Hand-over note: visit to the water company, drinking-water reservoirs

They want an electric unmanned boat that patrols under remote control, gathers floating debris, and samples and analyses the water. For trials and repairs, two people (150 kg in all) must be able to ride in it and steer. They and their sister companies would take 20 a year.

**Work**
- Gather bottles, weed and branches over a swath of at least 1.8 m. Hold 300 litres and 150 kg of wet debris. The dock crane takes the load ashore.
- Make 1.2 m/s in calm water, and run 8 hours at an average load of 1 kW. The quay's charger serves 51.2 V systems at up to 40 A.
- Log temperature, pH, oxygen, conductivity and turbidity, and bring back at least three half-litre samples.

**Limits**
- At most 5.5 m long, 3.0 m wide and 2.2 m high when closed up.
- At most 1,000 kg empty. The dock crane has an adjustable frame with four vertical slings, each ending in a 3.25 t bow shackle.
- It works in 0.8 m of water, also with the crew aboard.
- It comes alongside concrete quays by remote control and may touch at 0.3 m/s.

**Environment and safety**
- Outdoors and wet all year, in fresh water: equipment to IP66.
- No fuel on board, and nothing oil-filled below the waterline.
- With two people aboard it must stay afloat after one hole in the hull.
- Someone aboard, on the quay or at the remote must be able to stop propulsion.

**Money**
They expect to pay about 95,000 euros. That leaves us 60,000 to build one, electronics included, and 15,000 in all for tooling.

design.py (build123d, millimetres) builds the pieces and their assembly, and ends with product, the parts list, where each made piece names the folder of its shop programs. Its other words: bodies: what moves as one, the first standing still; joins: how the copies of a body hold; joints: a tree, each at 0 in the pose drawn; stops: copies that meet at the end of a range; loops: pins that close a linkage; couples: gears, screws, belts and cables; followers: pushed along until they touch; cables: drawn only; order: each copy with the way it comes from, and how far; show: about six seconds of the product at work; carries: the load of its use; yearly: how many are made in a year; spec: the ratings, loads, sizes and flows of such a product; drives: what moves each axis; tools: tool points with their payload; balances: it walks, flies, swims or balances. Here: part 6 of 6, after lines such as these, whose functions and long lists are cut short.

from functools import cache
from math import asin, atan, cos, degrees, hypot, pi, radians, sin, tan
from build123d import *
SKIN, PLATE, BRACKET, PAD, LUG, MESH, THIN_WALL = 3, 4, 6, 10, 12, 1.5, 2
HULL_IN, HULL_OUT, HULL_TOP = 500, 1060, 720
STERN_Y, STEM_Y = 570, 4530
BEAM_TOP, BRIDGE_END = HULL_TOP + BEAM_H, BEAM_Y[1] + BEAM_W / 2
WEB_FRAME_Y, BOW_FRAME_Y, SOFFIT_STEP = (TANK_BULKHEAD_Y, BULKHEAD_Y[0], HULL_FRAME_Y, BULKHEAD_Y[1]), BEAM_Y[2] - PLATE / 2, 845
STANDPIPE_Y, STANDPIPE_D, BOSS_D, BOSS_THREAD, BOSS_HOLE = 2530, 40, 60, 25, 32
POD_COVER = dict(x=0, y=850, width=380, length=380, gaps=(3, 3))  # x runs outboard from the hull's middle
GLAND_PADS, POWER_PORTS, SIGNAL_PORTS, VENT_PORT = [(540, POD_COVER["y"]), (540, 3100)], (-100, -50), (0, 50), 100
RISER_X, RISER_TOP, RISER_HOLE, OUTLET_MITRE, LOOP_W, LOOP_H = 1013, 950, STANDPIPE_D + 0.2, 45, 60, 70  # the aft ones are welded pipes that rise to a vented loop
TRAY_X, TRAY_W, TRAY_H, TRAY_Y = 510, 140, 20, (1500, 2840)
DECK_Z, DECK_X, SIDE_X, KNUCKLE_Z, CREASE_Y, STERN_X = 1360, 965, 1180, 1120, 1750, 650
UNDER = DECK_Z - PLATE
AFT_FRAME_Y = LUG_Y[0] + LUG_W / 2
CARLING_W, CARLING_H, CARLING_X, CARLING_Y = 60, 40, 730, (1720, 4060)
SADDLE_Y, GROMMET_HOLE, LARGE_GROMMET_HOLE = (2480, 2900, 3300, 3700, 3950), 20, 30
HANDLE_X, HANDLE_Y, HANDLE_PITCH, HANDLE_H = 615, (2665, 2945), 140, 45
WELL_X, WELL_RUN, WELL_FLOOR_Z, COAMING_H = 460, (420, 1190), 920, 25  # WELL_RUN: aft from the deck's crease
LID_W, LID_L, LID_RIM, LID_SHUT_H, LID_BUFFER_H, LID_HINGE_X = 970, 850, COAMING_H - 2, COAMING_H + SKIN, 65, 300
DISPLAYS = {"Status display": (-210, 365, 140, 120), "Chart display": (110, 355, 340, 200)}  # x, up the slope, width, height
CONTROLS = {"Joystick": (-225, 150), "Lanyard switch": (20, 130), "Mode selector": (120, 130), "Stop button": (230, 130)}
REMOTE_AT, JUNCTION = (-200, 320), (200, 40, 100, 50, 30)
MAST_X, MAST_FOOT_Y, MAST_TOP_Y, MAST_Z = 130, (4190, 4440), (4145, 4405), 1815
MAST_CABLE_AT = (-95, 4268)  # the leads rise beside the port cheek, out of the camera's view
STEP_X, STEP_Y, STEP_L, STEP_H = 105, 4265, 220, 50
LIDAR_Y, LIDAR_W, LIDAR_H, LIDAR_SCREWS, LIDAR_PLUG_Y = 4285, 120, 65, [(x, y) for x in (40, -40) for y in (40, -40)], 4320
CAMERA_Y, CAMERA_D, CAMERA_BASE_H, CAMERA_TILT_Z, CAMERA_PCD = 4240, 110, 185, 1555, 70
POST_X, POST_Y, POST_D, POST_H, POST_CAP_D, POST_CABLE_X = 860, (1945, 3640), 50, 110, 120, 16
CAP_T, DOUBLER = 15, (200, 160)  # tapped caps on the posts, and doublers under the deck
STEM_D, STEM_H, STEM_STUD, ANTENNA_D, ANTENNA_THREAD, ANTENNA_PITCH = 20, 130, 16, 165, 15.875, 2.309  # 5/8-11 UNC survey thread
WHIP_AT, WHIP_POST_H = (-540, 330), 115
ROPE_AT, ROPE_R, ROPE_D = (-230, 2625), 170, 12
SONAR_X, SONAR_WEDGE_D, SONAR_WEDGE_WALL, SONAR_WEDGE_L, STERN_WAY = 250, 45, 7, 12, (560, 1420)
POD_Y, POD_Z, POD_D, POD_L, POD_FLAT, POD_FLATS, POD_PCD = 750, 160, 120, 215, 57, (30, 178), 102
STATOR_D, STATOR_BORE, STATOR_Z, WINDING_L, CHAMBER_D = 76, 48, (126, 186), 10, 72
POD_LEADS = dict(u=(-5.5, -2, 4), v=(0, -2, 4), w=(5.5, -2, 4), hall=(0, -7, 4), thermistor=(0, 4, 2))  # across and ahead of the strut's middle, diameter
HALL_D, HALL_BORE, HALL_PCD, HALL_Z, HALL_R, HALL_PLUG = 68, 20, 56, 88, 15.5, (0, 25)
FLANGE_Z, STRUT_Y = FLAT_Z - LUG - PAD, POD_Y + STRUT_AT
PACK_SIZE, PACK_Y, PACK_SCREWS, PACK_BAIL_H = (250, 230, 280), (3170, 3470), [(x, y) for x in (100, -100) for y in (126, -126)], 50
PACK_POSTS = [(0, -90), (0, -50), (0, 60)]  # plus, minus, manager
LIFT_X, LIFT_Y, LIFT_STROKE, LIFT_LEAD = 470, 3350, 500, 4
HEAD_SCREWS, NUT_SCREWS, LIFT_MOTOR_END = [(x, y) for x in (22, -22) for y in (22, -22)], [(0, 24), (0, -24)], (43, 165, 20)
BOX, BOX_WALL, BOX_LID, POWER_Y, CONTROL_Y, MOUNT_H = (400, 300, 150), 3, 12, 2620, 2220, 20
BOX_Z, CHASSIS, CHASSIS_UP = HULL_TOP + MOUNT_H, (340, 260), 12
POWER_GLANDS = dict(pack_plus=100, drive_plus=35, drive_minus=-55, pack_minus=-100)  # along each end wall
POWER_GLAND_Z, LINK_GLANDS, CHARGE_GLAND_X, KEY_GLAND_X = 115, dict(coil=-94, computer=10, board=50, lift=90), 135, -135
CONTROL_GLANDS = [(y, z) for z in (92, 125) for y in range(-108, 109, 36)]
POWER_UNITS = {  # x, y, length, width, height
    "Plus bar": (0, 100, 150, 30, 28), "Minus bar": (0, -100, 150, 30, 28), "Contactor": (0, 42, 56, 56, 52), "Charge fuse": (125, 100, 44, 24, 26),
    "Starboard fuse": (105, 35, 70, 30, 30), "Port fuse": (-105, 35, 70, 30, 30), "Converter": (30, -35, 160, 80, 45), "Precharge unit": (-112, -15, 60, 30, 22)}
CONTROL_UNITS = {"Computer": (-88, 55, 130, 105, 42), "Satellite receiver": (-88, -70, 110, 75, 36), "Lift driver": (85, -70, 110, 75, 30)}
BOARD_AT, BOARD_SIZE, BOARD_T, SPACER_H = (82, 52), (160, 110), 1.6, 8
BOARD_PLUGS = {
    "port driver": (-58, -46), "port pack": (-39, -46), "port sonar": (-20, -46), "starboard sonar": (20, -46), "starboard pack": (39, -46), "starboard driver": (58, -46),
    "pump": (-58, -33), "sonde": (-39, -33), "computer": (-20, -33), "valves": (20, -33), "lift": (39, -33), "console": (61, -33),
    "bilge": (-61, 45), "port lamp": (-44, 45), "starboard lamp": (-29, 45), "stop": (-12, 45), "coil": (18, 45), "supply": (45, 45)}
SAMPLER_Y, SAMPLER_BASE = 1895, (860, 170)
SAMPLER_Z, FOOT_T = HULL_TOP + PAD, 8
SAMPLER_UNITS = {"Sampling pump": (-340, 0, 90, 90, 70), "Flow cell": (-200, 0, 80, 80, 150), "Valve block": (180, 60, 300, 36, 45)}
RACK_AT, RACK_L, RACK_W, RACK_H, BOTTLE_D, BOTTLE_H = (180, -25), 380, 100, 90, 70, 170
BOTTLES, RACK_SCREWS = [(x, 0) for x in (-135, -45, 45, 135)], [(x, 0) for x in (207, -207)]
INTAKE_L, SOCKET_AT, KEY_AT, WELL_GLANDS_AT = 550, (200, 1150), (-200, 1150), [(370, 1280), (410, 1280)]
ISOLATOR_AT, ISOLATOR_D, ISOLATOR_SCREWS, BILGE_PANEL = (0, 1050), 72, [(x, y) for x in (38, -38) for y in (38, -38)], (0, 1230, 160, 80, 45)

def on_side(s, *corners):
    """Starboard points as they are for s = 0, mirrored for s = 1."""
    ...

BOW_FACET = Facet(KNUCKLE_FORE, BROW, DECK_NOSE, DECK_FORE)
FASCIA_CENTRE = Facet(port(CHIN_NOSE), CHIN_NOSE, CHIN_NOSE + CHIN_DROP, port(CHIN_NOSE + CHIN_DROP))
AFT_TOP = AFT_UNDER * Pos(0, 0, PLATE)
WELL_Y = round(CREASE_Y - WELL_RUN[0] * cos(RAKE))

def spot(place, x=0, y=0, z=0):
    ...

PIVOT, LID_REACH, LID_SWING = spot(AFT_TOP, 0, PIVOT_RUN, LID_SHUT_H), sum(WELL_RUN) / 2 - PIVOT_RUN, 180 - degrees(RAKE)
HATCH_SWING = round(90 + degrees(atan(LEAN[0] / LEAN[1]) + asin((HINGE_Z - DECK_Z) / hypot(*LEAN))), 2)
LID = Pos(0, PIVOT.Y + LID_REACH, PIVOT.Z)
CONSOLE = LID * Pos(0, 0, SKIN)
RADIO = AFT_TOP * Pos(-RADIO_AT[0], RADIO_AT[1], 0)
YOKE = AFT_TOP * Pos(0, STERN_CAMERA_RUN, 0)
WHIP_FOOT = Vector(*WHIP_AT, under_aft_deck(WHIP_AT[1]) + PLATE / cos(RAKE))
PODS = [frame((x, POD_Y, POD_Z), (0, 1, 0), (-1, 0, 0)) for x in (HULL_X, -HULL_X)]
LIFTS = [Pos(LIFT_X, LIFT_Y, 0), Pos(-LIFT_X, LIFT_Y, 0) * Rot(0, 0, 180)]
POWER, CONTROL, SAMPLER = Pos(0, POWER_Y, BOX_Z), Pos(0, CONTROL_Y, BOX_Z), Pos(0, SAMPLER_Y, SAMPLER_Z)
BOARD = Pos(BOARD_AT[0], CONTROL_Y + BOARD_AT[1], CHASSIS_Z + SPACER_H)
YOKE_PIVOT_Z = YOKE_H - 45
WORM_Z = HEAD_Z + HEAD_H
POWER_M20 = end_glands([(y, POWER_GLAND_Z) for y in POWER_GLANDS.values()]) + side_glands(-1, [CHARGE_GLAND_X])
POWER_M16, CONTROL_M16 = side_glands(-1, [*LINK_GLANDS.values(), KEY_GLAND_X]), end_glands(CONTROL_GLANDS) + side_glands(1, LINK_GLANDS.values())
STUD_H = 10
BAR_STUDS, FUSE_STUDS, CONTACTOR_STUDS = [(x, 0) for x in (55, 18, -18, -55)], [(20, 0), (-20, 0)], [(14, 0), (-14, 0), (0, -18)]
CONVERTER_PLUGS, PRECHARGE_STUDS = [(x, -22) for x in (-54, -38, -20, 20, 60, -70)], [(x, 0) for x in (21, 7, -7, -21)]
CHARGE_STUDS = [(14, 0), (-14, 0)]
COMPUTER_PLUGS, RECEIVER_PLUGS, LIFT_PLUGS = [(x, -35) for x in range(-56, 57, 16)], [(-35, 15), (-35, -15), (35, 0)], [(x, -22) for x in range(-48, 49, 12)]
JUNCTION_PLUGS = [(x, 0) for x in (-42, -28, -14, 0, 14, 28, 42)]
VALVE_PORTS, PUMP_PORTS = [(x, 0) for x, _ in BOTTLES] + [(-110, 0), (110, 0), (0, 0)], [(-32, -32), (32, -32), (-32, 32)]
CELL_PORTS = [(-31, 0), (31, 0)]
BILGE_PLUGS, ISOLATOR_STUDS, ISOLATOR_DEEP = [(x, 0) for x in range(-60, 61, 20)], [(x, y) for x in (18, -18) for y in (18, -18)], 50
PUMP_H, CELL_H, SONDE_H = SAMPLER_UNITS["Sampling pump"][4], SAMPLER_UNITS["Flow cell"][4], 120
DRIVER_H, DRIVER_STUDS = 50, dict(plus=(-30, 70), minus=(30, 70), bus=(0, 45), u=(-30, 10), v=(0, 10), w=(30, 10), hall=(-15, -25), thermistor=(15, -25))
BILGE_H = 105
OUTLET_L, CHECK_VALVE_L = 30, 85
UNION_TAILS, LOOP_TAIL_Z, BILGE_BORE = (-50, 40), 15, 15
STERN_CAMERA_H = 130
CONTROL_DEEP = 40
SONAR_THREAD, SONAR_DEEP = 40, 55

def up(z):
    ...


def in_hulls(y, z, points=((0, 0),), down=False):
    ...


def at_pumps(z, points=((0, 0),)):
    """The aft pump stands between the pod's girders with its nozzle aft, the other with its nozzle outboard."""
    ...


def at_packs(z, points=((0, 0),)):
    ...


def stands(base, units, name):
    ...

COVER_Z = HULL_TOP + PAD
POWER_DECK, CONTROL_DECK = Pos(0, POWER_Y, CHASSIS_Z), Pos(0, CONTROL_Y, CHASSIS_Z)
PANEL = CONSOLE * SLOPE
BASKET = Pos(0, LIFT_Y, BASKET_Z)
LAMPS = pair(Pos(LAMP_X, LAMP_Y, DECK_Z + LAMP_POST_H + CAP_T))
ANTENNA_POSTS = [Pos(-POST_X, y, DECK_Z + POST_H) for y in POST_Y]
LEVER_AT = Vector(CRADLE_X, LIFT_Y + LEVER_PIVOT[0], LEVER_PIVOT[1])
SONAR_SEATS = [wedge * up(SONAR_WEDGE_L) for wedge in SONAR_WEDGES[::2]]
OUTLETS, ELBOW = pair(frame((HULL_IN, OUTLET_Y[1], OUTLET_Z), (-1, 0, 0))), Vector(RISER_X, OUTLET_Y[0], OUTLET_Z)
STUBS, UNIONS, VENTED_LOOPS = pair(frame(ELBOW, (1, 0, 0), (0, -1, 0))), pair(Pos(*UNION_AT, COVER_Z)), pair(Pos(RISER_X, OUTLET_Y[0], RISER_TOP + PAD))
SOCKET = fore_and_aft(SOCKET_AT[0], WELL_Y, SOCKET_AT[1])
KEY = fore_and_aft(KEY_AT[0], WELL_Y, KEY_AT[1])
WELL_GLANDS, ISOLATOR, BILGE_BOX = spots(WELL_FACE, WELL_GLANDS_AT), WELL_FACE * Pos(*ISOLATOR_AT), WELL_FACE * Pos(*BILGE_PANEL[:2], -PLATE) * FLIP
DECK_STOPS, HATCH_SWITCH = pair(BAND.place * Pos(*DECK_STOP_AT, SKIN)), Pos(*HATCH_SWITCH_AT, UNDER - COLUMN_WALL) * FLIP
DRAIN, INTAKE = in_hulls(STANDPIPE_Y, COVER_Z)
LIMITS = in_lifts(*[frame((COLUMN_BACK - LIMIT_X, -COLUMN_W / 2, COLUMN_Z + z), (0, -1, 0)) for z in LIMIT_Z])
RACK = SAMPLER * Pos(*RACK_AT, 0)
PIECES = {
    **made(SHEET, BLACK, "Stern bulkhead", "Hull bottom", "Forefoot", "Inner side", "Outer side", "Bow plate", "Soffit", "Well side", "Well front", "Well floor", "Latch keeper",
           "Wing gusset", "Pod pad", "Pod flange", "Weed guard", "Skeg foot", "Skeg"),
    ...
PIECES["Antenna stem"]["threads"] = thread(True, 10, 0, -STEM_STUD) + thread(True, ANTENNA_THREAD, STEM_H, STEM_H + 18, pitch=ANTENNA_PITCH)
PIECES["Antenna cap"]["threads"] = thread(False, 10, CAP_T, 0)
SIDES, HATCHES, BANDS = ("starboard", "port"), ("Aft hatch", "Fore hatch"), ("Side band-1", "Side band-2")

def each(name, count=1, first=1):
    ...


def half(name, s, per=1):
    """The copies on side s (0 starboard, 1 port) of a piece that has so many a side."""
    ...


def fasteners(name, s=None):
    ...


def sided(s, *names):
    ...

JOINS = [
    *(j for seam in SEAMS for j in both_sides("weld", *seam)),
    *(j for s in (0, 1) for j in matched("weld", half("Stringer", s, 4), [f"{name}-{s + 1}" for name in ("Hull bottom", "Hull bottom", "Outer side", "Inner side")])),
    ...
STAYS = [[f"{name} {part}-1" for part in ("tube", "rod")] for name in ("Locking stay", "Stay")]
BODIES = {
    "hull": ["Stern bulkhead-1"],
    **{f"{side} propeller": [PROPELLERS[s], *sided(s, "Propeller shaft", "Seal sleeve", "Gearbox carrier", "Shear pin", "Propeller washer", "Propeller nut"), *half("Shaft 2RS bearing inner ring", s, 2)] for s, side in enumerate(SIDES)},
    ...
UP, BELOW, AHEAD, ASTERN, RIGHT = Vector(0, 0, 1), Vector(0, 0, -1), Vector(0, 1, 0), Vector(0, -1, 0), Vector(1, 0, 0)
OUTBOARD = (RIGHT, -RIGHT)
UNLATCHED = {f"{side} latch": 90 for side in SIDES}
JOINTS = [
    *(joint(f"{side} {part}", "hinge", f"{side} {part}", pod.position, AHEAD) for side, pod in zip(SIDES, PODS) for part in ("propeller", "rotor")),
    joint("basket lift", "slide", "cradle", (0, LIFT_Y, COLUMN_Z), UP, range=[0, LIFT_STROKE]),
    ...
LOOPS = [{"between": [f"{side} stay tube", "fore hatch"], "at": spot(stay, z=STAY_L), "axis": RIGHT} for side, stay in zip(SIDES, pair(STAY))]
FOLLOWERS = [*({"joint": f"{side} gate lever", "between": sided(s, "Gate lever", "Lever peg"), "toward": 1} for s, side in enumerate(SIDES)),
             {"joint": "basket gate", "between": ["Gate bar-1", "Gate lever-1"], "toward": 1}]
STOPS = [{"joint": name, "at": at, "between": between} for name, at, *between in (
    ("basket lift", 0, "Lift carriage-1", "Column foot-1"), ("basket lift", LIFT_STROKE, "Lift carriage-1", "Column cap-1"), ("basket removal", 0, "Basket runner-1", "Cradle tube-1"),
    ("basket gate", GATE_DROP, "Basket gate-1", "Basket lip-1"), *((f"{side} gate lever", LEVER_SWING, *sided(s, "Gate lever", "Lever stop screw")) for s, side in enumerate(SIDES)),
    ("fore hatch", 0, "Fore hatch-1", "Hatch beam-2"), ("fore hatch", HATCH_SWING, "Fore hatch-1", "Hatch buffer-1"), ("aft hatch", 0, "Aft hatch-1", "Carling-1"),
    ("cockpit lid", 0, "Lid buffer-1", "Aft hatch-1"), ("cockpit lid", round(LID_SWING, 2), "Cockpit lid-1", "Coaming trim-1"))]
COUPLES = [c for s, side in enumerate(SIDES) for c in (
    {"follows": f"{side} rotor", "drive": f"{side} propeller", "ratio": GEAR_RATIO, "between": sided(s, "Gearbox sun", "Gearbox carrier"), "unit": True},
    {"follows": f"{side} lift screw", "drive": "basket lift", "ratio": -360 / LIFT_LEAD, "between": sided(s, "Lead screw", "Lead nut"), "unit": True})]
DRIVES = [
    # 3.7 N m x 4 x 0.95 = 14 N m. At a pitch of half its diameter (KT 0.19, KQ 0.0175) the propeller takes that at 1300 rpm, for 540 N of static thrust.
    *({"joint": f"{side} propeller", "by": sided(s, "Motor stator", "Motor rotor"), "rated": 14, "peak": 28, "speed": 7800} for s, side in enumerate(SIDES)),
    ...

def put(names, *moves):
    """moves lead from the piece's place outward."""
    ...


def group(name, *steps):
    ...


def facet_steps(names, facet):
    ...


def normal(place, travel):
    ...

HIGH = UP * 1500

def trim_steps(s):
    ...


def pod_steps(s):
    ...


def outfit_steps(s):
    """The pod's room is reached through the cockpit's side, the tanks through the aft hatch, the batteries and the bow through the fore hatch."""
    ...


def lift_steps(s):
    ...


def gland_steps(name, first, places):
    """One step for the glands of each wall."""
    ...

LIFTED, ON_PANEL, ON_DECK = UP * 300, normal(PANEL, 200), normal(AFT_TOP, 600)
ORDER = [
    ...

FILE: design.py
    put(each("Chin", 2), (AHEAD + UP) * 400), put(["Chin centre-1"], HIGH), put(each("Fascia", 2), normal(FASCIA_CENTRE.place, 400)), put(["Fascia centre-1"], AHEAD * 400),
    *(put(sided(s, "Undercut"), (AHEAD + OUTBOARD[s]) * 400) for s in (0, 1)), group("undercut", put(["Undercut centre-1"]), put(each("Sonar wedge", 4)[::2], AHEAD * 100), put(each("Sonar wedge", 4)[1::2], ASTERN * 100)),
    put(["@undercut"], AHEAD * 400), *facet_steps(each("Bow facet", 2), BOW_FACET), put(["Brow-1"], HIGH),
    put(each("Stern ear", 4), ASTERN * 300), put(each("Stern bracket", 2), ASTERN * 300), *trim_steps(0), *trim_steps(1),
    put([*each("Post", 4), *each("Lamp post", 2), "Whip post-1", *each("Stay fork", 4)], HIGH), put([*each("Bollard cap", 2), *each("Antenna cap", 2), *each("Lamp cap", 3)], HIGH),
    put(["Latch keeper-1"], AHEAD * 50, HIGH), put(["Coaming-1"], ON_DECK), put(["Coaming-2"], ON_DECK),
    *pod_steps(0), *pod_steps(1), *outfit_steps(0), *outfit_steps(1), *lift_steps(0), *lift_steps(1),
    put(["Hatch switch-1"], BELOW * 100, ASTERN * 200, HIGH), put(["Switch nut-5"], BELOW * 100, ASTERN * 200, HIGH),
    group("cradle", put(["Cradle side-1"]), put(each("Cradle tube", 2), RIGHT * -100), put(["Cradle side-2"], RIGHT * -100), put(each("Cradle fin", 4), LIFTED),
          *(step for s in (0, 1) for step in (put(sided(s, "Lever stop screw"), OUTBOARD[s] * 100), put(sided(s, "Lever stop nut"), OUTBOARD[s] * -100)))),
    put(["@cradle"], BELOW * 800), *(put(fasteners("Cradle screw", s), OUTBOARD[s] * -200, HIGH) for s in (0, 1)),
    *(step for s in (0, 1) for step in (
        {**put(sided(s, "Gate lever"), AHEAD * 30, HIGH), "turn": {"at": LEVER_AT, "axis": RIGHT, "angle": 60}},
        put([f"Clevis pin-{5 + s}"], OUTBOARD[s] * -60, HIGH), put([f"Pin clip-{5 + s}"], BELOW * 800))),
    group("basket", put(["Basket shell-1"]), put(each("Basket bail", 2), UP * -100, AHEAD * 1200), put(["Basket back-1"], ASTERN * 100), put(["Basket lip-1"], AHEAD * 100),
          put(each("Gate guide", 2), AHEAD * 100), put(each("Basket eye", 4), UP * 200), put(each("Basket cleat", 4), BELOW * 100), put(each("Basket runner", 2), BELOW * 100)),
    put(["@basket"], HIGH), group("gate", put(["Basket gate-1"]), put(["Gate bar-1"], AHEAD * 100)), put(["@gate"], HIGH),
    *(put(half("Cable saddle", s, len(SADDLE_Y)), BELOW * 20, OUTBOARD[s] * -120, HIGH) for s in (0, 1)),

    put(each("Grommet", 2), BELOW * 1400), put(each("Grommet", 2, 3), ASTERN * 100, BELOW * 1500), put(["Grommet-5"], normal(AFT_TOP, -40), BELOW * 1600), put(["Large grommet-1", *each("Sleeve grommet", 2)], HIGH),
    put(["Sample intake-1"], UP * (INTAKE_L + 2), RIGHT * 110, HIGH), put(["Sample drain-1"], UP * 200, RIGHT * -110, HIGH),
    put(["Sampling pump-1", "Pump rotor-1"], HIGH), put(["Flow cell-1", "Valve block-1", "Bottle rack-1"], HIGH), put([*fasteners("Sampler screw"), *fasteners("Rack screw, thread lock")], HIGH),
    put(["Water sonde-1", *each("Sample bottle", 4)], HIGH), put(each("Box mount", 8), HIGH), put(fasteners("Mount nut"), BELOW * 800),
    group("power box", put(["Power box-1"]), *gland_steps("Box power gland", 1, POWER_M20), *gland_steps("Box signal gland", 1, POWER_M16), put(["Power chassis-1"], LIFTED), put(fasteners("Chassis screw", 0), LIFTED),
          put([*each("Bus bar", 2), *each("Drive fuse", 2), "Charge fuse-1", "Contactor-1", "Converter-1", "Precharge unit-1"], LIFTED), put(fasteners("Power unit screw"), LIFTED)),
    group("control box", put(["Control box-1"]), *gland_steps("Box signal gland", 1 + len(POWER_M16), CONTROL_M16), put(["Control chassis-1"], LIFTED), put(fasteners("Chassis screw", 1), LIFTED),
          put([*sided(0, *CONTROL_UNITS), *each("Board spacer", 6, 7)], LIFTED), put(fasteners("Control unit screw"), LIFTED), put(["Controller board-1"], LIFTED), put(fasteners("Board screw"), LIFTED)),
    put(["@power box"], HIGH), put(["@control box"], HIGH), put(fasteners("Mount screw"), HIGH), put(each("Box lid", 2), HIGH), put(fasteners("Box lid screw"), HIGH),
    put(["Charging socket-1", "Main switch-1", "Battery isolator-1", *each("Well gland", 2)], ASTERN * 200, HIGH), put(["Bilge panel-1"], AHEAD * 600, HIGH), put(fasteners("Well screw"), ASTERN * 200, HIGH),
    put(["Large panel nut-3", "Panel nut-7", *each("Gland nut", 2), *fasteners("Well nut")], AHEAD * 600, HIGH),
    *(step for s, stop in enumerate(DECK_STOPS) for step in (
        put([f"Deck stop button-{1 + s}"], normal(stop, 200)), put([f"Panel nut-{10 + 2 * s}"], normal(stop, -100), OUTBOARD[s] * -500, HIGH))),
    put(each("Sonar", 2), AHEAD * 300), put(each("Large panel nut", 2), ASTERN * 150, BELOW * 1200),
    put(["Radio box-1"], ON_DECK), put(fasteners("Radio screw"), normal(AFT_TOP, -200), AHEAD * 700, RIGHT * 300, HIGH),
    put(["Grommet-7"], ON_DECK), put(["Camera yoke-1"], ON_DECK), put(fasteners("Yoke bolt"), ON_DECK), put(fasteners("Yoke nut"), normal(AFT_TOP, -40), BELOW * 1600), put(["Stern camera-1"], ON_DECK),
    *(put(fasteners("Yoke clamp screw, thread lock", s), OUTBOARD[s] * -100) for s in (0, 1)),
    group("lidar", put(["Lidar bracket-1"]), put(["Lidar-1", "Lidar shade-1"], LIFTED), put(fasteners("Lidar screw, thread lock"), BELOW * 100)),
    group("mast", put(["Mast foot-1"]), put(each("Mast cheek", 2), LIFTED), put(["Mast top-1"], LIFTED), put(["Hatch buffer-1"], ASTERN * 100), put(["Grommet-6"], LIFTED)),
    put(["@mast"], HIGH), put(fasteners("Mast bolt"), UP * 100, AHEAD * 400), put(fasteners("Mast nut"), BELOW * 1400),
    put(["Camera base-1", "Camera fork-1", "Camera head-1"], ASTERN * 400), put(fasteners("Camera screw"), LIFTED), put(["@lidar"], LIFTED), put(fasteners("Bracket screw"), LIFTED),
    put(fasteners("Bracket nut"), BELOW * 30, AHEAD * 400),
    put(["Red lamp base-1", "Red lamp lens-1"], LIFTED), put(["Green lamp base-1", "Green lamp lens-1"], LIFTED), put([*each("Antenna stem", 2), "Whip antenna-1"], LIFTED), put(each("Satellite antenna", 2), LIFTED),
    *(group(name.lower(), put([f"{name}-1"]), put(each(f"{name} rib", 3), BELOW * 100), put(more, BELOW * 100), put(half("Hatch handle", k, 2), LIFTED), put(fasteners("Handle screw", k), BELOW * 100))
      for k, (name, more) in enumerate(zip(HATCHES, (["Hatch seal-1"], each("Fore hatch stile", 2) + each("Stay fork", 4, 5))))),
    *(step for s in (0, 1) for step in (
        put(STAYS[s], HIGH), put([f"Clevis pin-{1 + 2 * s}"], OUTBOARD[s] * -60, HIGH), put([f"Pin clip-{1 + 2 * s}"], ASTERN * 30, HIGH))),
    put(["@fore hatch"], HIGH), *(put(sided(s, "Hinge fixed leaf", "Hinge moving leaf"), LIFTED) for s in (0, 1)), put([*fasteners("Hinge deck screw"), *fasteners("Hinge hatch screw")], LIFTED),
    *(put(fasteners("Hinge nut", s), BELOW * 300, OUTBOARD[s] * -400, BELOW * 150, AHEAD * 500, BELOW * 900) for s in (0, 1)),
    *(step for s in (0, 1) for step in (
        put([f"Clevis pin-{2 + 2 * s}"], OUTBOARD[s] * -400, BELOW * 100, ASTERN * 1300, HIGH), put([f"Pin clip-{2 + 2 * s}"], AHEAD * 100, OUTBOARD[s] * -400, BELOW * 100, ASTERN * 1400, HIGH))),
    put(["Coaming trim-1"], ON_DECK), *(put(sided(s, "Lid hinge barrel", "Lid hinge arm"), ON_DECK) for s in (0, 1)), put(fasteners("Lid hinge bolt"), ON_DECK),
    put(fasteners("Lid hinge nut"), normal(AFT_TOP, -150), AHEAD * 600, HIGH),
    put(["@aft hatch"], HIGH), *(put(sided(s, "Latch body", "Latch lever"), LIFTED) for s in (0, 1)),
    *(put([copy], BELOW * 100, AHEAD * 25, OUTBOARD[s] * -400, BELOW * 1400) for s in (0, 1) for copy in (f"Panel nut-{8 + s}", *sided(s, "Latch cam", "Latch nut"))),
    group("console", put(["Console-1"]), *(put(sided(s, "Console cheek"), OUTBOARD[s] * 100) for s in (0, 1)), put(["Status display-1", "Status screen-1"], ON_PANEL), put(["Chart display-1", "Chart screen-1"], ON_PANEL),
          put(sided(0, *CONTROLS), ON_PANEL), put([*fasteners("Display screw"), *each("Panel nut", 4)], normal(PANEL, -60), BELOW * 300)),
    group("cockpit lid", put(["Cockpit lid-1"]), put(each("Lid strap", 2), BELOW * 100), put([*each("Lid buffer", 2), "Lid handle-1"], BELOW * 100),
          put([*fasteners("Buffer nut"), *fasteners("Lid handle screw"), "Console junction-1"], LIFTED),
          put(["Latch body-3", "Latch lever-3"], BELOW * 100), *(put([copy], LIFTED) for copy in ("Panel nut-11", "Latch cam-3", "Latch nut-3")),
          put(fasteners("Junction screw"), LIFTED), put(["@console"], UP * 400), put(fasteners("Console screw"), UP * 400), put([*fasteners("Junction nut"), *fasteners("Console nut")], BELOW * 100)),
    put(["@cockpit lid"], HIGH), *(put(fasteners("Lid strap screw, thread lock", s), OUTBOARD[s] * 60, HIGH) for s in (0, 1)), put(["Hand remote-1"], HIGH),
    *(put([f"Rail plug-{k}" for k in range(4 * s + first, 4 * s + 5, 2)], way * 20, OUTBOARD[s] * 300) for s in (0, 1) for first, way in ((1, AHEAD), (2, ASTERN))),
    *(put(half("Roller", s, 2), OUTBOARD[s] * 300) for s in (0, 1)), put(each("Roller pin", 4), HIGH), put(each("Roller washer", 4), BELOW * 900), put(fasteners("Roller nut"), BELOW * 900),
]

# ---------------------------------------------------------------- cables and hoses
# 51.2 V, 200 A: two packs in parallel in each hull, each behind its own 63 A fuse and BMS. Each hull's plus runs by 25 mm2 to its pole of the
#   isolator in the cockpit and on to the plus bar; the minus goes straight to the minus bar. Neither pole touches the hull.
#   plus bar - contactor (the precharge unit across it) - a 100 A fuse for each side - motor driver; 16 to 25 mm2, 45 A rated and 90 A at peak.
#   each driver - three phases of 6 mm2, the Hall board's lead and the thermistor's, through the pod's gland to the stator.
#   The charging socket goes to the bars by 6 mm2 and a 40 A fuse, so it is dead with the isolator off.
# Always live, 24 V, 10 A: the bilge panel, fused, on the isolator's battery side - a 3 A breaker for each of the four pumps, which start by
#   their own level switches. It reports each pump's running on the CAN bus.
# 24 V, 25 A: the converter on the bars feeds the computer (5 A), the lift driver (10 A) and the controller board (6 A), each by a fused outlet.
#   The key switch in the cockpit turns the converter on; without it the contactor stays open and only the bilge pumps run.
#   lift driver - both lift motors with their encoders, two limit switches a side, and the hatch switch, which stops the lift while the fore hatch is open.
#   controller board (5 A fuse, 2.4 A load) - a fused, switched output to each lamp; fused 24 V and CAN to the drivers, packs, sonars, sampling pump, valves, sonde,
#   bilge panel, lift driver, computer and console. The console's junction serves both displays and the joystick by CAN, and the selector by a core of its own.
# 48 V PoE from the computer: lidar, pan and tilt camera with its two motors, stern camera, radio box. Ethernet: chart display. 5 V USB: satellite receiver, with two coaxial leads.
# Stop circuit: 24 V - console stop button - lanyard switch - both deck stop buttons - the board's relay - precharge timer, whose delayed output closes the contactor.
#   Any of the five cuts both drives; the lift driver takes its enable from the same loop. Radio, lamps and bilge pumps stay live.
BEND_FACTOR, PLUG_H = 3.4, 7
RED, BLUE_WIRE, ORANGE, DARK, GREY_WIRE, HOSE = "#c0281e rubber", "#23408e rubber", "#e8661c rubber", "black rubber", "grey rubber", "#e6e2d2 rubber"
TRAY_Z, LOOM_Z, BOW_WAY_Z, STERN_WAY_Z = BEAM_TOP + SKIN, UNDER - CARLING_H - 6, 1240, 1330
POWER_Z, ((AFT_PAD_X, AFT_PAD_Y), (FORE_PAD_X, FORE_PAD_Y)) = BOX_Z + POWER_GLAND_Z, GLAND_PADS
LANES = {name: TRAY_X + x for name, x in dict(plus=58, minus=44, pack=28, bar=14, bus=0, pump=-24, cockpit=-50).items()}  # side by side in the tray


def wiring(d, finish, *corners, body="hull"):
    """Straight runs between the corners, which are rounded."""
    points = [Vector(c) for c in corners]
    ways = [(b - a).normalized() for a, b in zip(points, points[1:])]
    through = [[body, points[0], ways[0]]]
    for corner, a, b in zip(points[1:], ways, ways[1:]):
        back = BEND_FACTOR * d * tan(radians(a.get_angle(b)) / 2)
        through += [[body, corner - a * back, a], [body, corner + b * back, b]] * (back > 0.01)
    return {"d": d, "finish": finish, "through": [*through, [body, points[-1], ways[-1]]]}


def rising(point, z):
    """Up from a terminal to the height z."""
    return [point, Vector(point.X, point.Y, z)]


def falling(point, z):
    return rising(point, z)[::-1]


def jumper(d, finish, a, b, z, *between):
    return wiring(d, finish, *rising(a, z), *((x, y, z) for x, y in between), *falling(b, z))


def terminals(base, units, name, pattern):
    return [spot(stands(base, units, name), x, y, units[name][4] + STUD_H) for x, y in pattern]


PLUS, MINUS = (terminals(POWER_DECK, POWER_UNITS, name, BAR_STUDS) for name in ("Plus bar", "Minus bar"))
FUSES = [terminals(POWER_DECK, POWER_UNITS, name, FUSE_STUDS[::way]) for name, way in (("Starboard fuse", 1), ("Port fuse", -1))]  # outer stud, inner stud
CONTACTOR, CONVERTER, PRECHARGE = (terminals(POWER_DECK, POWER_UNITS, *unit) for unit in (("Contactor", CONTACTOR_STUDS), ("Converter", CONVERTER_PLUGS), ("Precharge unit", PRECHARGE_STUDS)))
CHARGE_FUSE = terminals(POWER_DECK, POWER_UNITS, "Charge fuse", CHARGE_STUDS)
COMPUTER, RECEIVER, LIFT_DRIVER = (terminals(CONTROL_DECK, CONTROL_UNITS, *unit) for unit in zip(CONTROL_UNITS, (COMPUTER_PLUGS, RECEIVER_PLUGS, LIFT_PLUGS)))
PUMP, CELL, VALVES = (terminals(SAMPLER, SAMPLER_UNITS, *unit) for unit in zip(SAMPLER_UNITS, (PUMP_PORTS, CELL_PORTS, VALVE_PORTS)))
PLUGS = {name: spot(BOARD, x, y, BOARD_T + PLUG_H) for name, (x, y) in BOARD_PLUGS.items()}
POLES, BILGE_STUDS = [spot(ISOLATOR, x, y, -ISOLATOR_DEEP - STUD_H) for x, y in ISOLATOR_STUDS], [spot(BILGE_BOX, x, y, BILGE_PANEL[4] + STUD_H) for x, y in BILGE_PLUGS]


def from_control(s, gland, terminal, x):
    """From a terminal in the control box through one of its end glands, and on outboard to x."""
    y, z = CONTROL_Y + CONTROL_GLANDS[gland][0], BOX_Z + CONTROL_GLANDS[gland][1]
    return [*rising(terminal, z), *on_side(s, (BOX[0] / 2 - 30, y, z), (x, y, z))]


def aft_way(s, gland, terminal, x, y):
    """Out of the control box, and aft to y."""
    start = from_control(s, gland, terminal, x)
    return [*start, Vector(start[-1].X, y, start[-1].Z)]


def fore_way(s, gland, terminal, y):
    """Out of the control box, past the pump's cover, up to the carling, and forward under it to y."""
    start, x, z = from_control(s, gland, terminal, BOX[0] / 2 + 70), CARLING_X + 24 - 7 * (gland - 7), LOOM_Z - 10 * (gland < 9)
    return [*start, *on_side(s, (x, SADDLE_Y[0] - 80, start[-1].Z), (x, SADDLE_Y[0] - 80, z), (x, y, z))]


def bow_way(s, gland, terminal):
    """On through the bow frame's window."""
    start = fore_way(s, gland, terminal, CARLING_Y[1] - 60)
    x = start[-1].X * 0.8
    return [*start, Vector(x, BOW_FRAME_Y - 40, BOW_WAY_Z), Vector(x, BOW_FRAME_Y + 60, BOW_WAY_Z)]


def lying(s, d, lane, *ys):
    return on_side(s, *((LANES[lane], y, TRAY_Z + d / 2) for y in ys))


def to_aft_gland(s, port_y, y, depth):
    """From y through the aft frame's window, the farthest gland's lead uppermost, and down through the deck to the height depth."""
    gland_y, over = AFT_PAD_Y + port_y, TRAY_Z + 30 - port_y / 2
    return on_side(s, (AFT_PAD_X, y, over), (AFT_PAD_X, gland_y, over), (AFT_PAD_X, gland_y, depth))


def tray_way(s, d, lane, y, z, port_y, depth):
    """From y and z down into a lane of the tray, aft along it, and into the pod's room."""
    return [*on_side(s, (LANES[lane], y, z)), *lying(s, d, lane, y - 120, TRAY_Y[0] - 30), *to_aft_gland(s, port_y, WELL_Y, depth)]


def from_well(s, d, lane, stud, y):
    """From a stud on the well's front down into a lane of the tray."""
    return [stud, Vector(stud.X, y, stud.Z), *on_side(s, (LANES[lane], y, stud.Z)), *lying(s, d, lane, TRAY_Y[0] + 140)]


def stern_way(s, start):
    """Through the aft frame's window and the stern bulkhead."""
    x, z = STERN_WAY
    return [*start, *on_side(s, (x, AFT_FRAME_Y + 120, STERN_WAY_Z), (x, AFT_FRAME_Y - 80, STERN_WAY_Z), (x, STERN_Y + 80, z), (x, STERN_Y - 80, z))]


def into(place, depth, lead=60):
    """Into the back of a unit, along its axis."""
    return [spot(place, z=-depth - lead), spot(place, z=-depth)]


def hull_cables(s):
    """Batteries, drives and bilge pumps of one hull."""
    side, edge, gland_y = SIDES[s], BOX[0] / 2, {name: POWER_Y + y for name, y in POWER_GLANDS.items()}
    posts = [spot(place, z=PACK_SIZE[2] + 2 * STUD_H) for place in at_packs(0, PACK_POSTS)[6 * s:6 * s + 6]]
    driver = {name: spot(in_hulls(POD_COVER["y"], COVER_Z)[s], x, y, -DRIVER_H - STUD_H) for name, (x, y) in DRIVER_STUDS.items()}
    pumps, pod, link_z, loop_z = at_pumps(PAD)[2 * s:2 * s + 2], PODS[s].position, 600, 510

    def fore_gland(port_y, *heights):
        return on_side(s, *((FORE_PAD_X, FORE_PAD_Y + port_y, z) for z in heights))

    def from_pack(post, port_y, z):
        return [*rising(post, link_z), *fore_gland(port_y, link_z, z)]

    def to_driver(name, d, y, z, port_y, depth):
        return [*tray_way(s, d, name, y, z, port_y, depth), *falling(driver[name], depth)]

    def pod_lead(name, x, y, d):
        """It has a loop, so that the cover lifts off with the driver still plugged in."""
        stud, loop_y = driver[name], POD_COVER["y"] - 160 - 3 * y
        foot = Vector(pod.X + x, STRUT_Y + y, POD_Z + (HALL_PLUG[1] if name == "hall" else STATOR_BORE / 2 + 5))
        winding = [Vector(foot.X, POD_Y + STATOR_Z[0] - WINDING_L, foot.Z)] * (name != "hall")
        return wiring(d, ORANGE if len(name) == 1 else GREY_WIRE, *rising(stud, link_z), (stud.X, loop_y, link_z), (stud.X, loop_y, loop_z), *falling(foot, loop_z), *winding)

    bus, manager = from_control(s, 5, PLUGS[f"{side} driver"], LANES["bus"]), from_control(s, 6, PLUGS[f"{side} pack"], edge + 80)
    battery_pole, bar_pole, (aft_plug, fore_plug) = *POLES[2 * s:2 * s + 2], (BILGE_STUDS[::-1], BILGE_STUDS)[s][:2]
    nozzles = [[spot(pump, 0, -reach, 45) for reach in (70, corner)] for pump, corner in zip(pumps, (160, 180))]
    below_deck, above_deck = (spot(UNIONS[s], z=z) for z in UNION_TAILS)
    return [
        *(jumper(d, finish, a, b, link_z + 10, (a.X + x, (a.Y + b.Y) / 2)) for d, finish, x, a, b in zip((11, 11, 6), (RED, DARK, GREY_WIRE), (50, -50, 20), posts, posts[3:])),
        wiring(11, RED, *from_well(s, 11, "pack", battery_pole, TRAY_Y[0] + 20), *lying(s, 11, "pack", TRAY_Y[1] + 20), *from_pack(posts[0], POWER_PORTS[0], POWER_Z)[::-1]),
        wiring(11, RED, *from_well(s, 11, "bar", bar_pole, TRAY_Y[0] - 10), *lying(s, 11, "bar", gland_y["pack_plus"] - 120), *on_side(s, (LANES["bar"], gland_y["pack_plus"], POWER_Z)), *falling(PLUS[-s], POWER_Z)),
        wiring(11, DARK, *from_pack(posts[1], POWER_PORTS[1], POWER_Z + 30), *on_side(s, (FORE_PAD_X, gland_y["pack_minus"], POWER_Z + 30), (edge + 140, gland_y["pack_minus"], POWER_Z)), *falling(MINUS[-s], POWER_Z)),
        wiring(6, GREY_WIRE, *manager, *on_side(s, (edge + 200, manager[-1].Y + 40, manager[-1].Z), (FORE_PAD_X, manager[-1].Y + 40, POWER_Z + 50)), *from_pack(posts[2], SIGNAL_PORTS[0], POWER_Z + 50)[::-1]),
        wiring(11, RED, *rising(FUSES[s][0], POWER_Z), *to_driver("plus", 11, gland_y["drive_plus"], POWER_Z, POWER_PORTS[0], 560)),
        wiring(11, DARK, *rising(MINUS[1 + s], POWER_Z), *on_side(s, (edge - 70, gland_y["drive_minus"], POWER_Z)), *to_driver("minus", 11, gland_y["drive_minus"], POWER_Z, POWER_PORTS[1], 530)),
        wiring(6, GREY_WIRE, *bus[:-1], *to_driver("bus", 6, bus[-1].Y, bus[-1].Z, SIGNAL_PORTS[0], 500)),
        *(pod_lead(name, *lead) for name, lead in POD_LEADS.items()),
        wiring(6, DARK, aft_plug, aft_plug + AHEAD * 50, *on_side(s, (HULL_IN, aft_plug.Y + 50, WELL_FLOOR_Z + 150), (HULL_IN, WELL_Y, TRAY_Z)),
               *to_aft_gland(s, SIGNAL_PORTS[1], AFT_FRAME_Y + 100, 480), *falling(spot(pumps[0], z=BILGE_H), 480)),
        wiring(6, DARK, *from_well(s, 6, "pump", fore_plug, TRAY_Y[0] - 40), *lying(s, 6, "pump", TRAY_Y[1] + 20), *fore_gland(SIGNAL_PORTS[1], POWER_Z, 640), *falling(spot(pumps[1], z=BILGE_H), 640)),
        wiring(25, HOSE, nozzles[0][0], *rising(nozzles[0][1], 570), *falling(below_deck, 570)), wiring(25, HOSE, above_deck, spot(VENTED_LOOPS[s], 0, -LOOP_W, LOOP_TAIL_Z)),
        wiring(25, HOSE, *nozzles[1], *into(OUTLETS[s], CHECK_VALVE_L, 375)),
    ]


def bow_cables(s):
    """The lift, the lamp and the sonar of one side."""
    side, way, plugs = SIDES[s], (1, -1)[s], (LIFT_DRIVER[::-1], LIFT_DRIVER)[s]
    can = spot(LIFTS[s], *LIFT_MOTOR_END[:2], WORM_Z + LIFT_MOTOR_END[2])
    limits = [(spot(p, z=40), p.position.Y - way * (80 - 10 * k)) for k, p in enumerate(LIMITS[2 * s:2 * s + 2])]
    return [
        *(wiring(4, DARK, *fore_way(s, 7 + k, plugs[1 + k], y), *falling(Vector(end.X, y, end.Z), LOOM_Z - 20), end) for k, (end, y) in enumerate(limits)),
        wiring(7, DARK, *fore_way(s, 13, plugs[0], can.Y + way * 70), can + AHEAD * (way * 70), can),
        wiring(5, DARK, *bow_way(s, 10, PLUGS[f"{side} lamp"]), *falling(LAMPS[s].position, BOW_WAY_Z)),
        wiring(6, DARK, *bow_way(s, 12, PLUGS[f"{side} sonar"]), *into(SONAR_SEATS[s], SONAR_DEEP, 200)),
    ]


def link(d, finish, source, gland, terminal, z):
    """From the power box to the control box."""
    x, walls = LINK_GLANDS[gland], (POWER_Y - BOX[1] / 2 + 20, CONTROL_Y + BOX[1] / 2 - 25)
    return wiring(d, finish, *rising(source, POWER_Z + 25), (x, walls[0] + 25, POWER_Z + 25), (x, walls[0], POWER_Z), (x, walls[1], POWER_Z), *falling(terminal, z))


def cockpit_lead(d, finish, s, stud, x, *inside):
    """From the charging socket (starboard) or the key switch (port), along the tray into the power box."""
    gap, tray, gland = (POWER_Y + CONTROL_Y) / 2 - 10, OUTBOARD[s].X * LANES["cockpit"] + x, (CHARGE_GLAND_X, KEY_GLAND_X)[s] + x
    back = spot((SOCKET, KEY)[s], x, 0, -CONTROL_DEEP)
    return wiring(d, finish, back, back + AHEAD * 50, (tray, TRAY_Y[0] + 20, POWER_Z), (tray, TRAY_Y[0] + 140, TRAY_Z + d / 2), (tray, gap - 120, TRAY_Z + d / 2), (tray, gap + x, POWER_Z),
                  (gland, gap + x, POWER_Z), (gland, POWER_Y - BOX[1] / 2 + 18, POWER_Z), *inside, *falling(stud, inside[-1][2]))


def antenna_lead(k, start):
    foot = spot(ANTENNA_POSTS[k], POST_CABLE_X, 0, CAP_T + STEM_H)
    return wiring(5, DARK, *start, *falling(foot, start[-1].Z))


def console_lead(plug, name, z):
    start = spot(CONSOLE, JUNCTION[0] + JUNCTION_PLUGS[plug][0], JUNCTION[1], JUNCTION[4] + STUD_H)
    return wiring(4, DARK, *rising(start, start.Z + z), *into(stands(PANEL, {**DISPLAYS, **CONTROLS}, name), CONTROL_DEEP * (name in CONTROLS), 32), body="cockpit lid")


def console_trunk(d, gland, terminal, x, z, *inside):
    """It rises out of the well and bends over the coaming; with the lid shut it hangs in the well."""
    fixed = wiring(d, DARK, *aft_way(0, gland, terminal, x + 60, CREASE_Y - 60), (x, WELL_Y + 120, z), (x, WELL_Y - 70, z), (x, WELL_Y - 70, z + 60))
    moving = wiring(d, DARK, (x, LID.position.Y - LID_L / 2 + 90, PIVOT.Z + 45), (x, LID.position.Y - 80, PIVOT.Z + 45), *inside, body="cockpit lid")
    return {**fixed, "through": [*fixed["through"], ["hull", Vector(x, WELL_Y + 70, PIVOT.Z + 75), AHEAD], *moving["through"]]}


def well_link(finish, a, b, y):
    """From one stud on the well's front to another."""
    return wiring(4, finish, a, (a.X, y, a.Z), (b.X, y, b.Z), b)


def mooring_line():
    """Coiled on the aft hatch, its end made fast to a handle."""
    turns = [(a * pi / 2, ROPE_R - 3.4 * a) for a in range(2, 31)]
    coil = [["aft hatch", Vector(ROPE_AT[0] + 1.3 * r * cos(a), ROPE_AT[1] + r * sin(a), DECK_Z + ROPE_D / 2), Vector(-sin(a), cos(a), 0)] for a, r in turns[1:]]
    return {"d": ROPE_D, "finish": "white rope", "through": [["aft hatch", Vector(14 - HANDLE_X, HANDLE_Y[0], DECK_Z + HANDLE_H - 6), RIGHT], *coil]}


HOSE_Z, MAST_WAY = SAMPLER_Z + 215, [Vector(*MAST_CABLE_AT, MAST_Z - 130) + AHEAD * y for y in (-8, 8)]
CAMERA_MIDDLE = Vector(0, CAMERA_Y, MAST_WAY[0].Z)
CAMERA_PLUG = CAMERA_MIDDLE + (MAST_WAY[0] - CAMERA_MIDDLE).normalized() * (CAMERA_D / 2 - 2)
TRUNK_END, CHART_BACK = spot(CONSOLE, JUNCTION[0] + JUNCTION_PLUGS[-1][0], JUNCTION[1], JUNCTION[4] + STUD_H), stands(PANEL, DISPLAYS, "Chart display") * Pos(8, 0, 0)
CABLES = [
    *hull_cables(0), *hull_cables(1), *bow_cables(0), *bow_cables(1),
    # power box: the drives' current runs in laminated straps of 4 x 16 mm, given by their thickness
    jumper(4, RED, PLUS[2], CONTACTOR[1], POWER_Z - 15), jumper(4, RED, CONTACTOR[0], FUSES[0][1], POWER_Z - 15), jumper(4, RED, CONTACTOR[0], FUSES[1][1], POWER_Z - 2, (-35, POWER_Y + 62)),
    jumper(4, RED, PLUS[2], CONVERTER[0], POWER_Z + 16), jumper(4, DARK, MINUS[2], CONVERTER[1], POWER_Z - 22),
    jumper(2, RED, PLUS[3], PRECHARGE[3], POWER_Z - 25), jumper(2, RED, PRECHARGE[2], FUSES[1][1], POWER_Z - 40), jumper(3, BLUE_WIRE, PRECHARGE[1], CONTACTOR[2], POWER_Z - 20),
    cockpit_lead(6, RED, 0, CHARGE_FUSE[0], 3, (CHARGE_GLAND_X + 8, POWER_Y - 105, POWER_Z - 28)), cockpit_lead(6, DARK, 0, MINUS[1], -3, (CHARGE_GLAND_X - 25, POWER_Y - 112, POWER_Z - 20)),
    jumper(6, RED, PLUS[1], CHARGE_FUSE[1], POWER_Z - 25, (55, POWER_Y + 118)), cockpit_lead(4, GREY_WIRE, 1, CONVERTER[5], 0, (KEY_GLAND_X + 5, POWER_Y - 108, POWER_Z - 22)),
    link(5, BLUE_WIRE, PRECHARGE[0], "coil", PLUGS["coil"], POWER_Z + 20), link(7, DARK, CONVERTER[2], "computer", COMPUTER[6], POWER_Z - 5),
    link(7, DARK, CONVERTER[3], "board", PLUGS["supply"], POWER_Z - 8), link(7, DARK, CONVERTER[4], "lift", LIFT_DRIVER[4], POWER_Z + 25),
    # control box
    jumper(4, GREY_WIRE, COMPUTER[5], PLUGS["computer"], BOX_Z + 104), jumper(4, GREY_WIRE, COMPUTER[4], RECEIVER[2], BOX_Z + 104), jumper(4, GREY_WIRE, PLUGS["lift"], LIFT_DRIVER[3], BOX_Z + 78),
    # to the bow
    wiring(4, DARK, *fore_way(0, 9, LIFT_DRIVER[5], CARLING_Y[1] - 60), *falling(spot(HATCH_SWITCH, z=40), BOW_WAY_Z)),
    wiring(6, GREY_WIRE, *bow_way(0, 11, COMPUTER[3]), *falling(MAST_WAY[0], BOW_WAY_Z), CAMERA_PLUG),
    wiring(6, GREY_WIRE, *bow_way(1, 11, COMPUTER[1]), *falling(MAST_WAY[1], BOW_WAY_Z), *into(Pos(0, LIDAR_PLUG_Y, MAST_Z + STEP_H), 0, 100)),
    antenna_lead(0, from_control(1, 4, RECEIVER[1], TRAY_X - 60) + [Vector(-TRAY_X, CONTROL_Y, BOW_WAY_Z)]), antenna_lead(1, fore_way(1, 9, RECEIVER[0], POST_Y[1])),
    # to the deck stop buttons, the port one by way of the starboard one, and to the bilge panel
    wiring(5, DARK, *from_control(0, 4, PLUGS["stop"], TRAY_X + 100), *into(DECK_STOPS[0] * Pos(-5, 0, 0), CONTROL_DEEP, 150)),
    wiring(5, DARK, *into(DECK_STOPS[0] * Pos(5, 0, 0), CONTROL_DEEP, 150)[::-1], *[(x, (POWER_Y + CONTROL_Y) / 2, HULL_TOP + 5) for x in (930, -930)],
           *into(DECK_STOPS[1], CONTROL_DEEP, 150)),
    wiring(5, GREY_WIRE, *aft_way(1, 3, PLUGS["bilge"], TRAY_X - 70, CREASE_Y - 60), BILGE_STUDS[2] + AHEAD * 100, BILGE_STUDS[2]),
    well_link(RED, POLES[0], BILGE_STUDS[3], WELL_Y + 95), well_link(DARK, spot(SOCKET, -3, 0, -CONTROL_DEEP), BILGE_STUDS[4], WELL_Y + 85),
    # to the stern
    wiring(6, GREY_WIRE, *aft_way(1, 2, COMPUTER[0], HULL_IN, CREASE_Y - 120), *into(RADIO * Pos(-6, 0, 0), 0, 200)),
    wiring(5, DARK, *stern_way(1, into(RADIO * Pos(6, 0, 0), 0)[::-1]), *falling(WHIP_FOOT + UP * WHIP_POST_H, STERN_WAY[1])),
    wiring(6, GREY_WIRE, *stern_way(0, aft_way(0, 3, COMPUTER[2], HULL_IN, CREASE_Y - 120)), *into(YOKE * up(YOKE_PIVOT_Z), STERN_CAMERA_H / 2, 180)),
    console_trunk(8, 1, PLUGS["console"], *WELL_GLANDS_AT[0], (WELL_GLANDS_AT[0][0], TRUNK_END.Y, TRUNK_END.Z + 32), *falling(TRUNK_END, TRUNK_END.Z + 32)),
    console_trunk(6, 2, COMPUTER[7], *WELL_GLANDS_AT[1], (WELL_GLANDS_AT[1][0], LID.position.Y, PIVOT.Z + 90), *into(CHART_BACK, 0, 110)),
    *(console_lead(k, name, 22 + 7 * k) for k, name in enumerate(("Joystick", "Status display", "Lanyard switch", "Chart display", "Mode selector", "Stop button"))),
    # sampler
    wiring(5, DARK, *aft_way(1, 1, PLUGS["pump"], -PUMP[2].X, PUMP[2].Y), PUMP[2]),
    wiring(5, DARK, *aft_way(1, 0, PLUGS["sonde"], BOX[0] / 2 + 70, SAMPLER_Y + 130), *falling(spot(stands(SAMPLER, SAMPLER_UNITS, "Flow cell"), z=CELL_H + SONDE_H), SAMPLER_Z + 340)),
    wiring(5, DARK, *aft_way(0, 0, PLUGS["valves"], BOX[0] / 2 + 70, SAMPLER_Y + 130), *falling(VALVES[6], BOX_Z + CONTROL_GLANDS[0][1])),
    jumper(9, HOSE, spot(INTAKE, z=30), PUMP[0], HOSE_Z, (-TRAY_X - 90, STANDPIPE_Y)), jumper(9, HOSE, PUMP[1], CELL[0], HOSE_Z), jumper(9, HOSE, CELL[1], VALVES[4], HOSE_Z + 15),
    *(jumper(9, HOSE, valve, spot(RACK, x, y, BOTTLE_H), HOSE_Z) for valve, (x, y) in zip(VALVES, BOTTLES)), jumper(9, HOSE, VALVES[5], spot(DRAIN, z=30), HOSE_Z, (TRAY_X + 90, STANDPIPE_Y)),
    mooring_line(),
]

FLOWS = [{"of": "water", "bar": 1, "in": spot(INTAKE, z=20 - INTAKE_L), "out": spot(INTAKE, z=27), "bore": 5},
         *({"of": "water", "bar": 0.3, "in": spot(outlet, z=3 - CHECK_VALVE_L), "out": spot(outlet, z=1), "bore": 14} for outlet in OUTLETS),
         *({"of": "water", "bar": 0.3, "in": spot(loop, 0, -LOOP_W, LOOP_TAIL_Z + 3), "out": spot(stub, z=HULL_OUT - RISER_X), "bore": 14} for loop, stub in zip(VENTED_LOOPS, STUBS))]

product = {
    "name": "Unmanned surface vessel: electric catamaran boat for patrol, debris collection and water sampling",
    "yearly": 20,
    "pieces": PIECES, "bodies": BODIES, "joins": JOINS, "joints": JOINTS, "loops": LOOPS, "followers": FOLLOWERS, "stops": STOPS, "couples": COUPLES, "drives": DRIVES, "cables": CABLES, "order": ORDER,
    "balances": True,
    "tools": [{"on": "Basket shell-1", "at": BASKET.position, "payload_kg": 150}],
    "carries": [{"on": ["Well floor-1"], "newtons": 1500}, {"on": ["Basket shell-1"], "newtons": 1500}],
    "spec": {"grams": 870000, "volts": 51.2, "watts": 1000, "run_hours": 8, "ip": 66, "use": "outdoor, wet", "flows": FLOWS},
    "show": [
        {"move": {"starboard propeller": 720, "port propeller": -720, "camera pan": 80, "camera tilt": -30, "sampling pump": 360}, "seconds": 1, "steady": True},
        {"move": {"starboard propeller": 1440, "port propeller": -1440, "camera pan": -100, "camera tilt": 0, "sampling pump": 720, "basket lift": LIFT_STROKE, **UNLATCHED}, "seconds": 1.5},
        {"move": {"fore hatch": HATCH_SWING, "camera pan": 0}, "seconds": 1},
        {"move": {"basket removal": 600}, "seconds": 1},
        {"move": {"basket removal": 0}, "seconds": 0.5},
        {"move": {"fore hatch": 0}, "seconds": 1},
        {"move": {"basket lift": 0, **dict.fromkeys(UNLATCHED, 0)}, "seconds": 1},
    ],
}
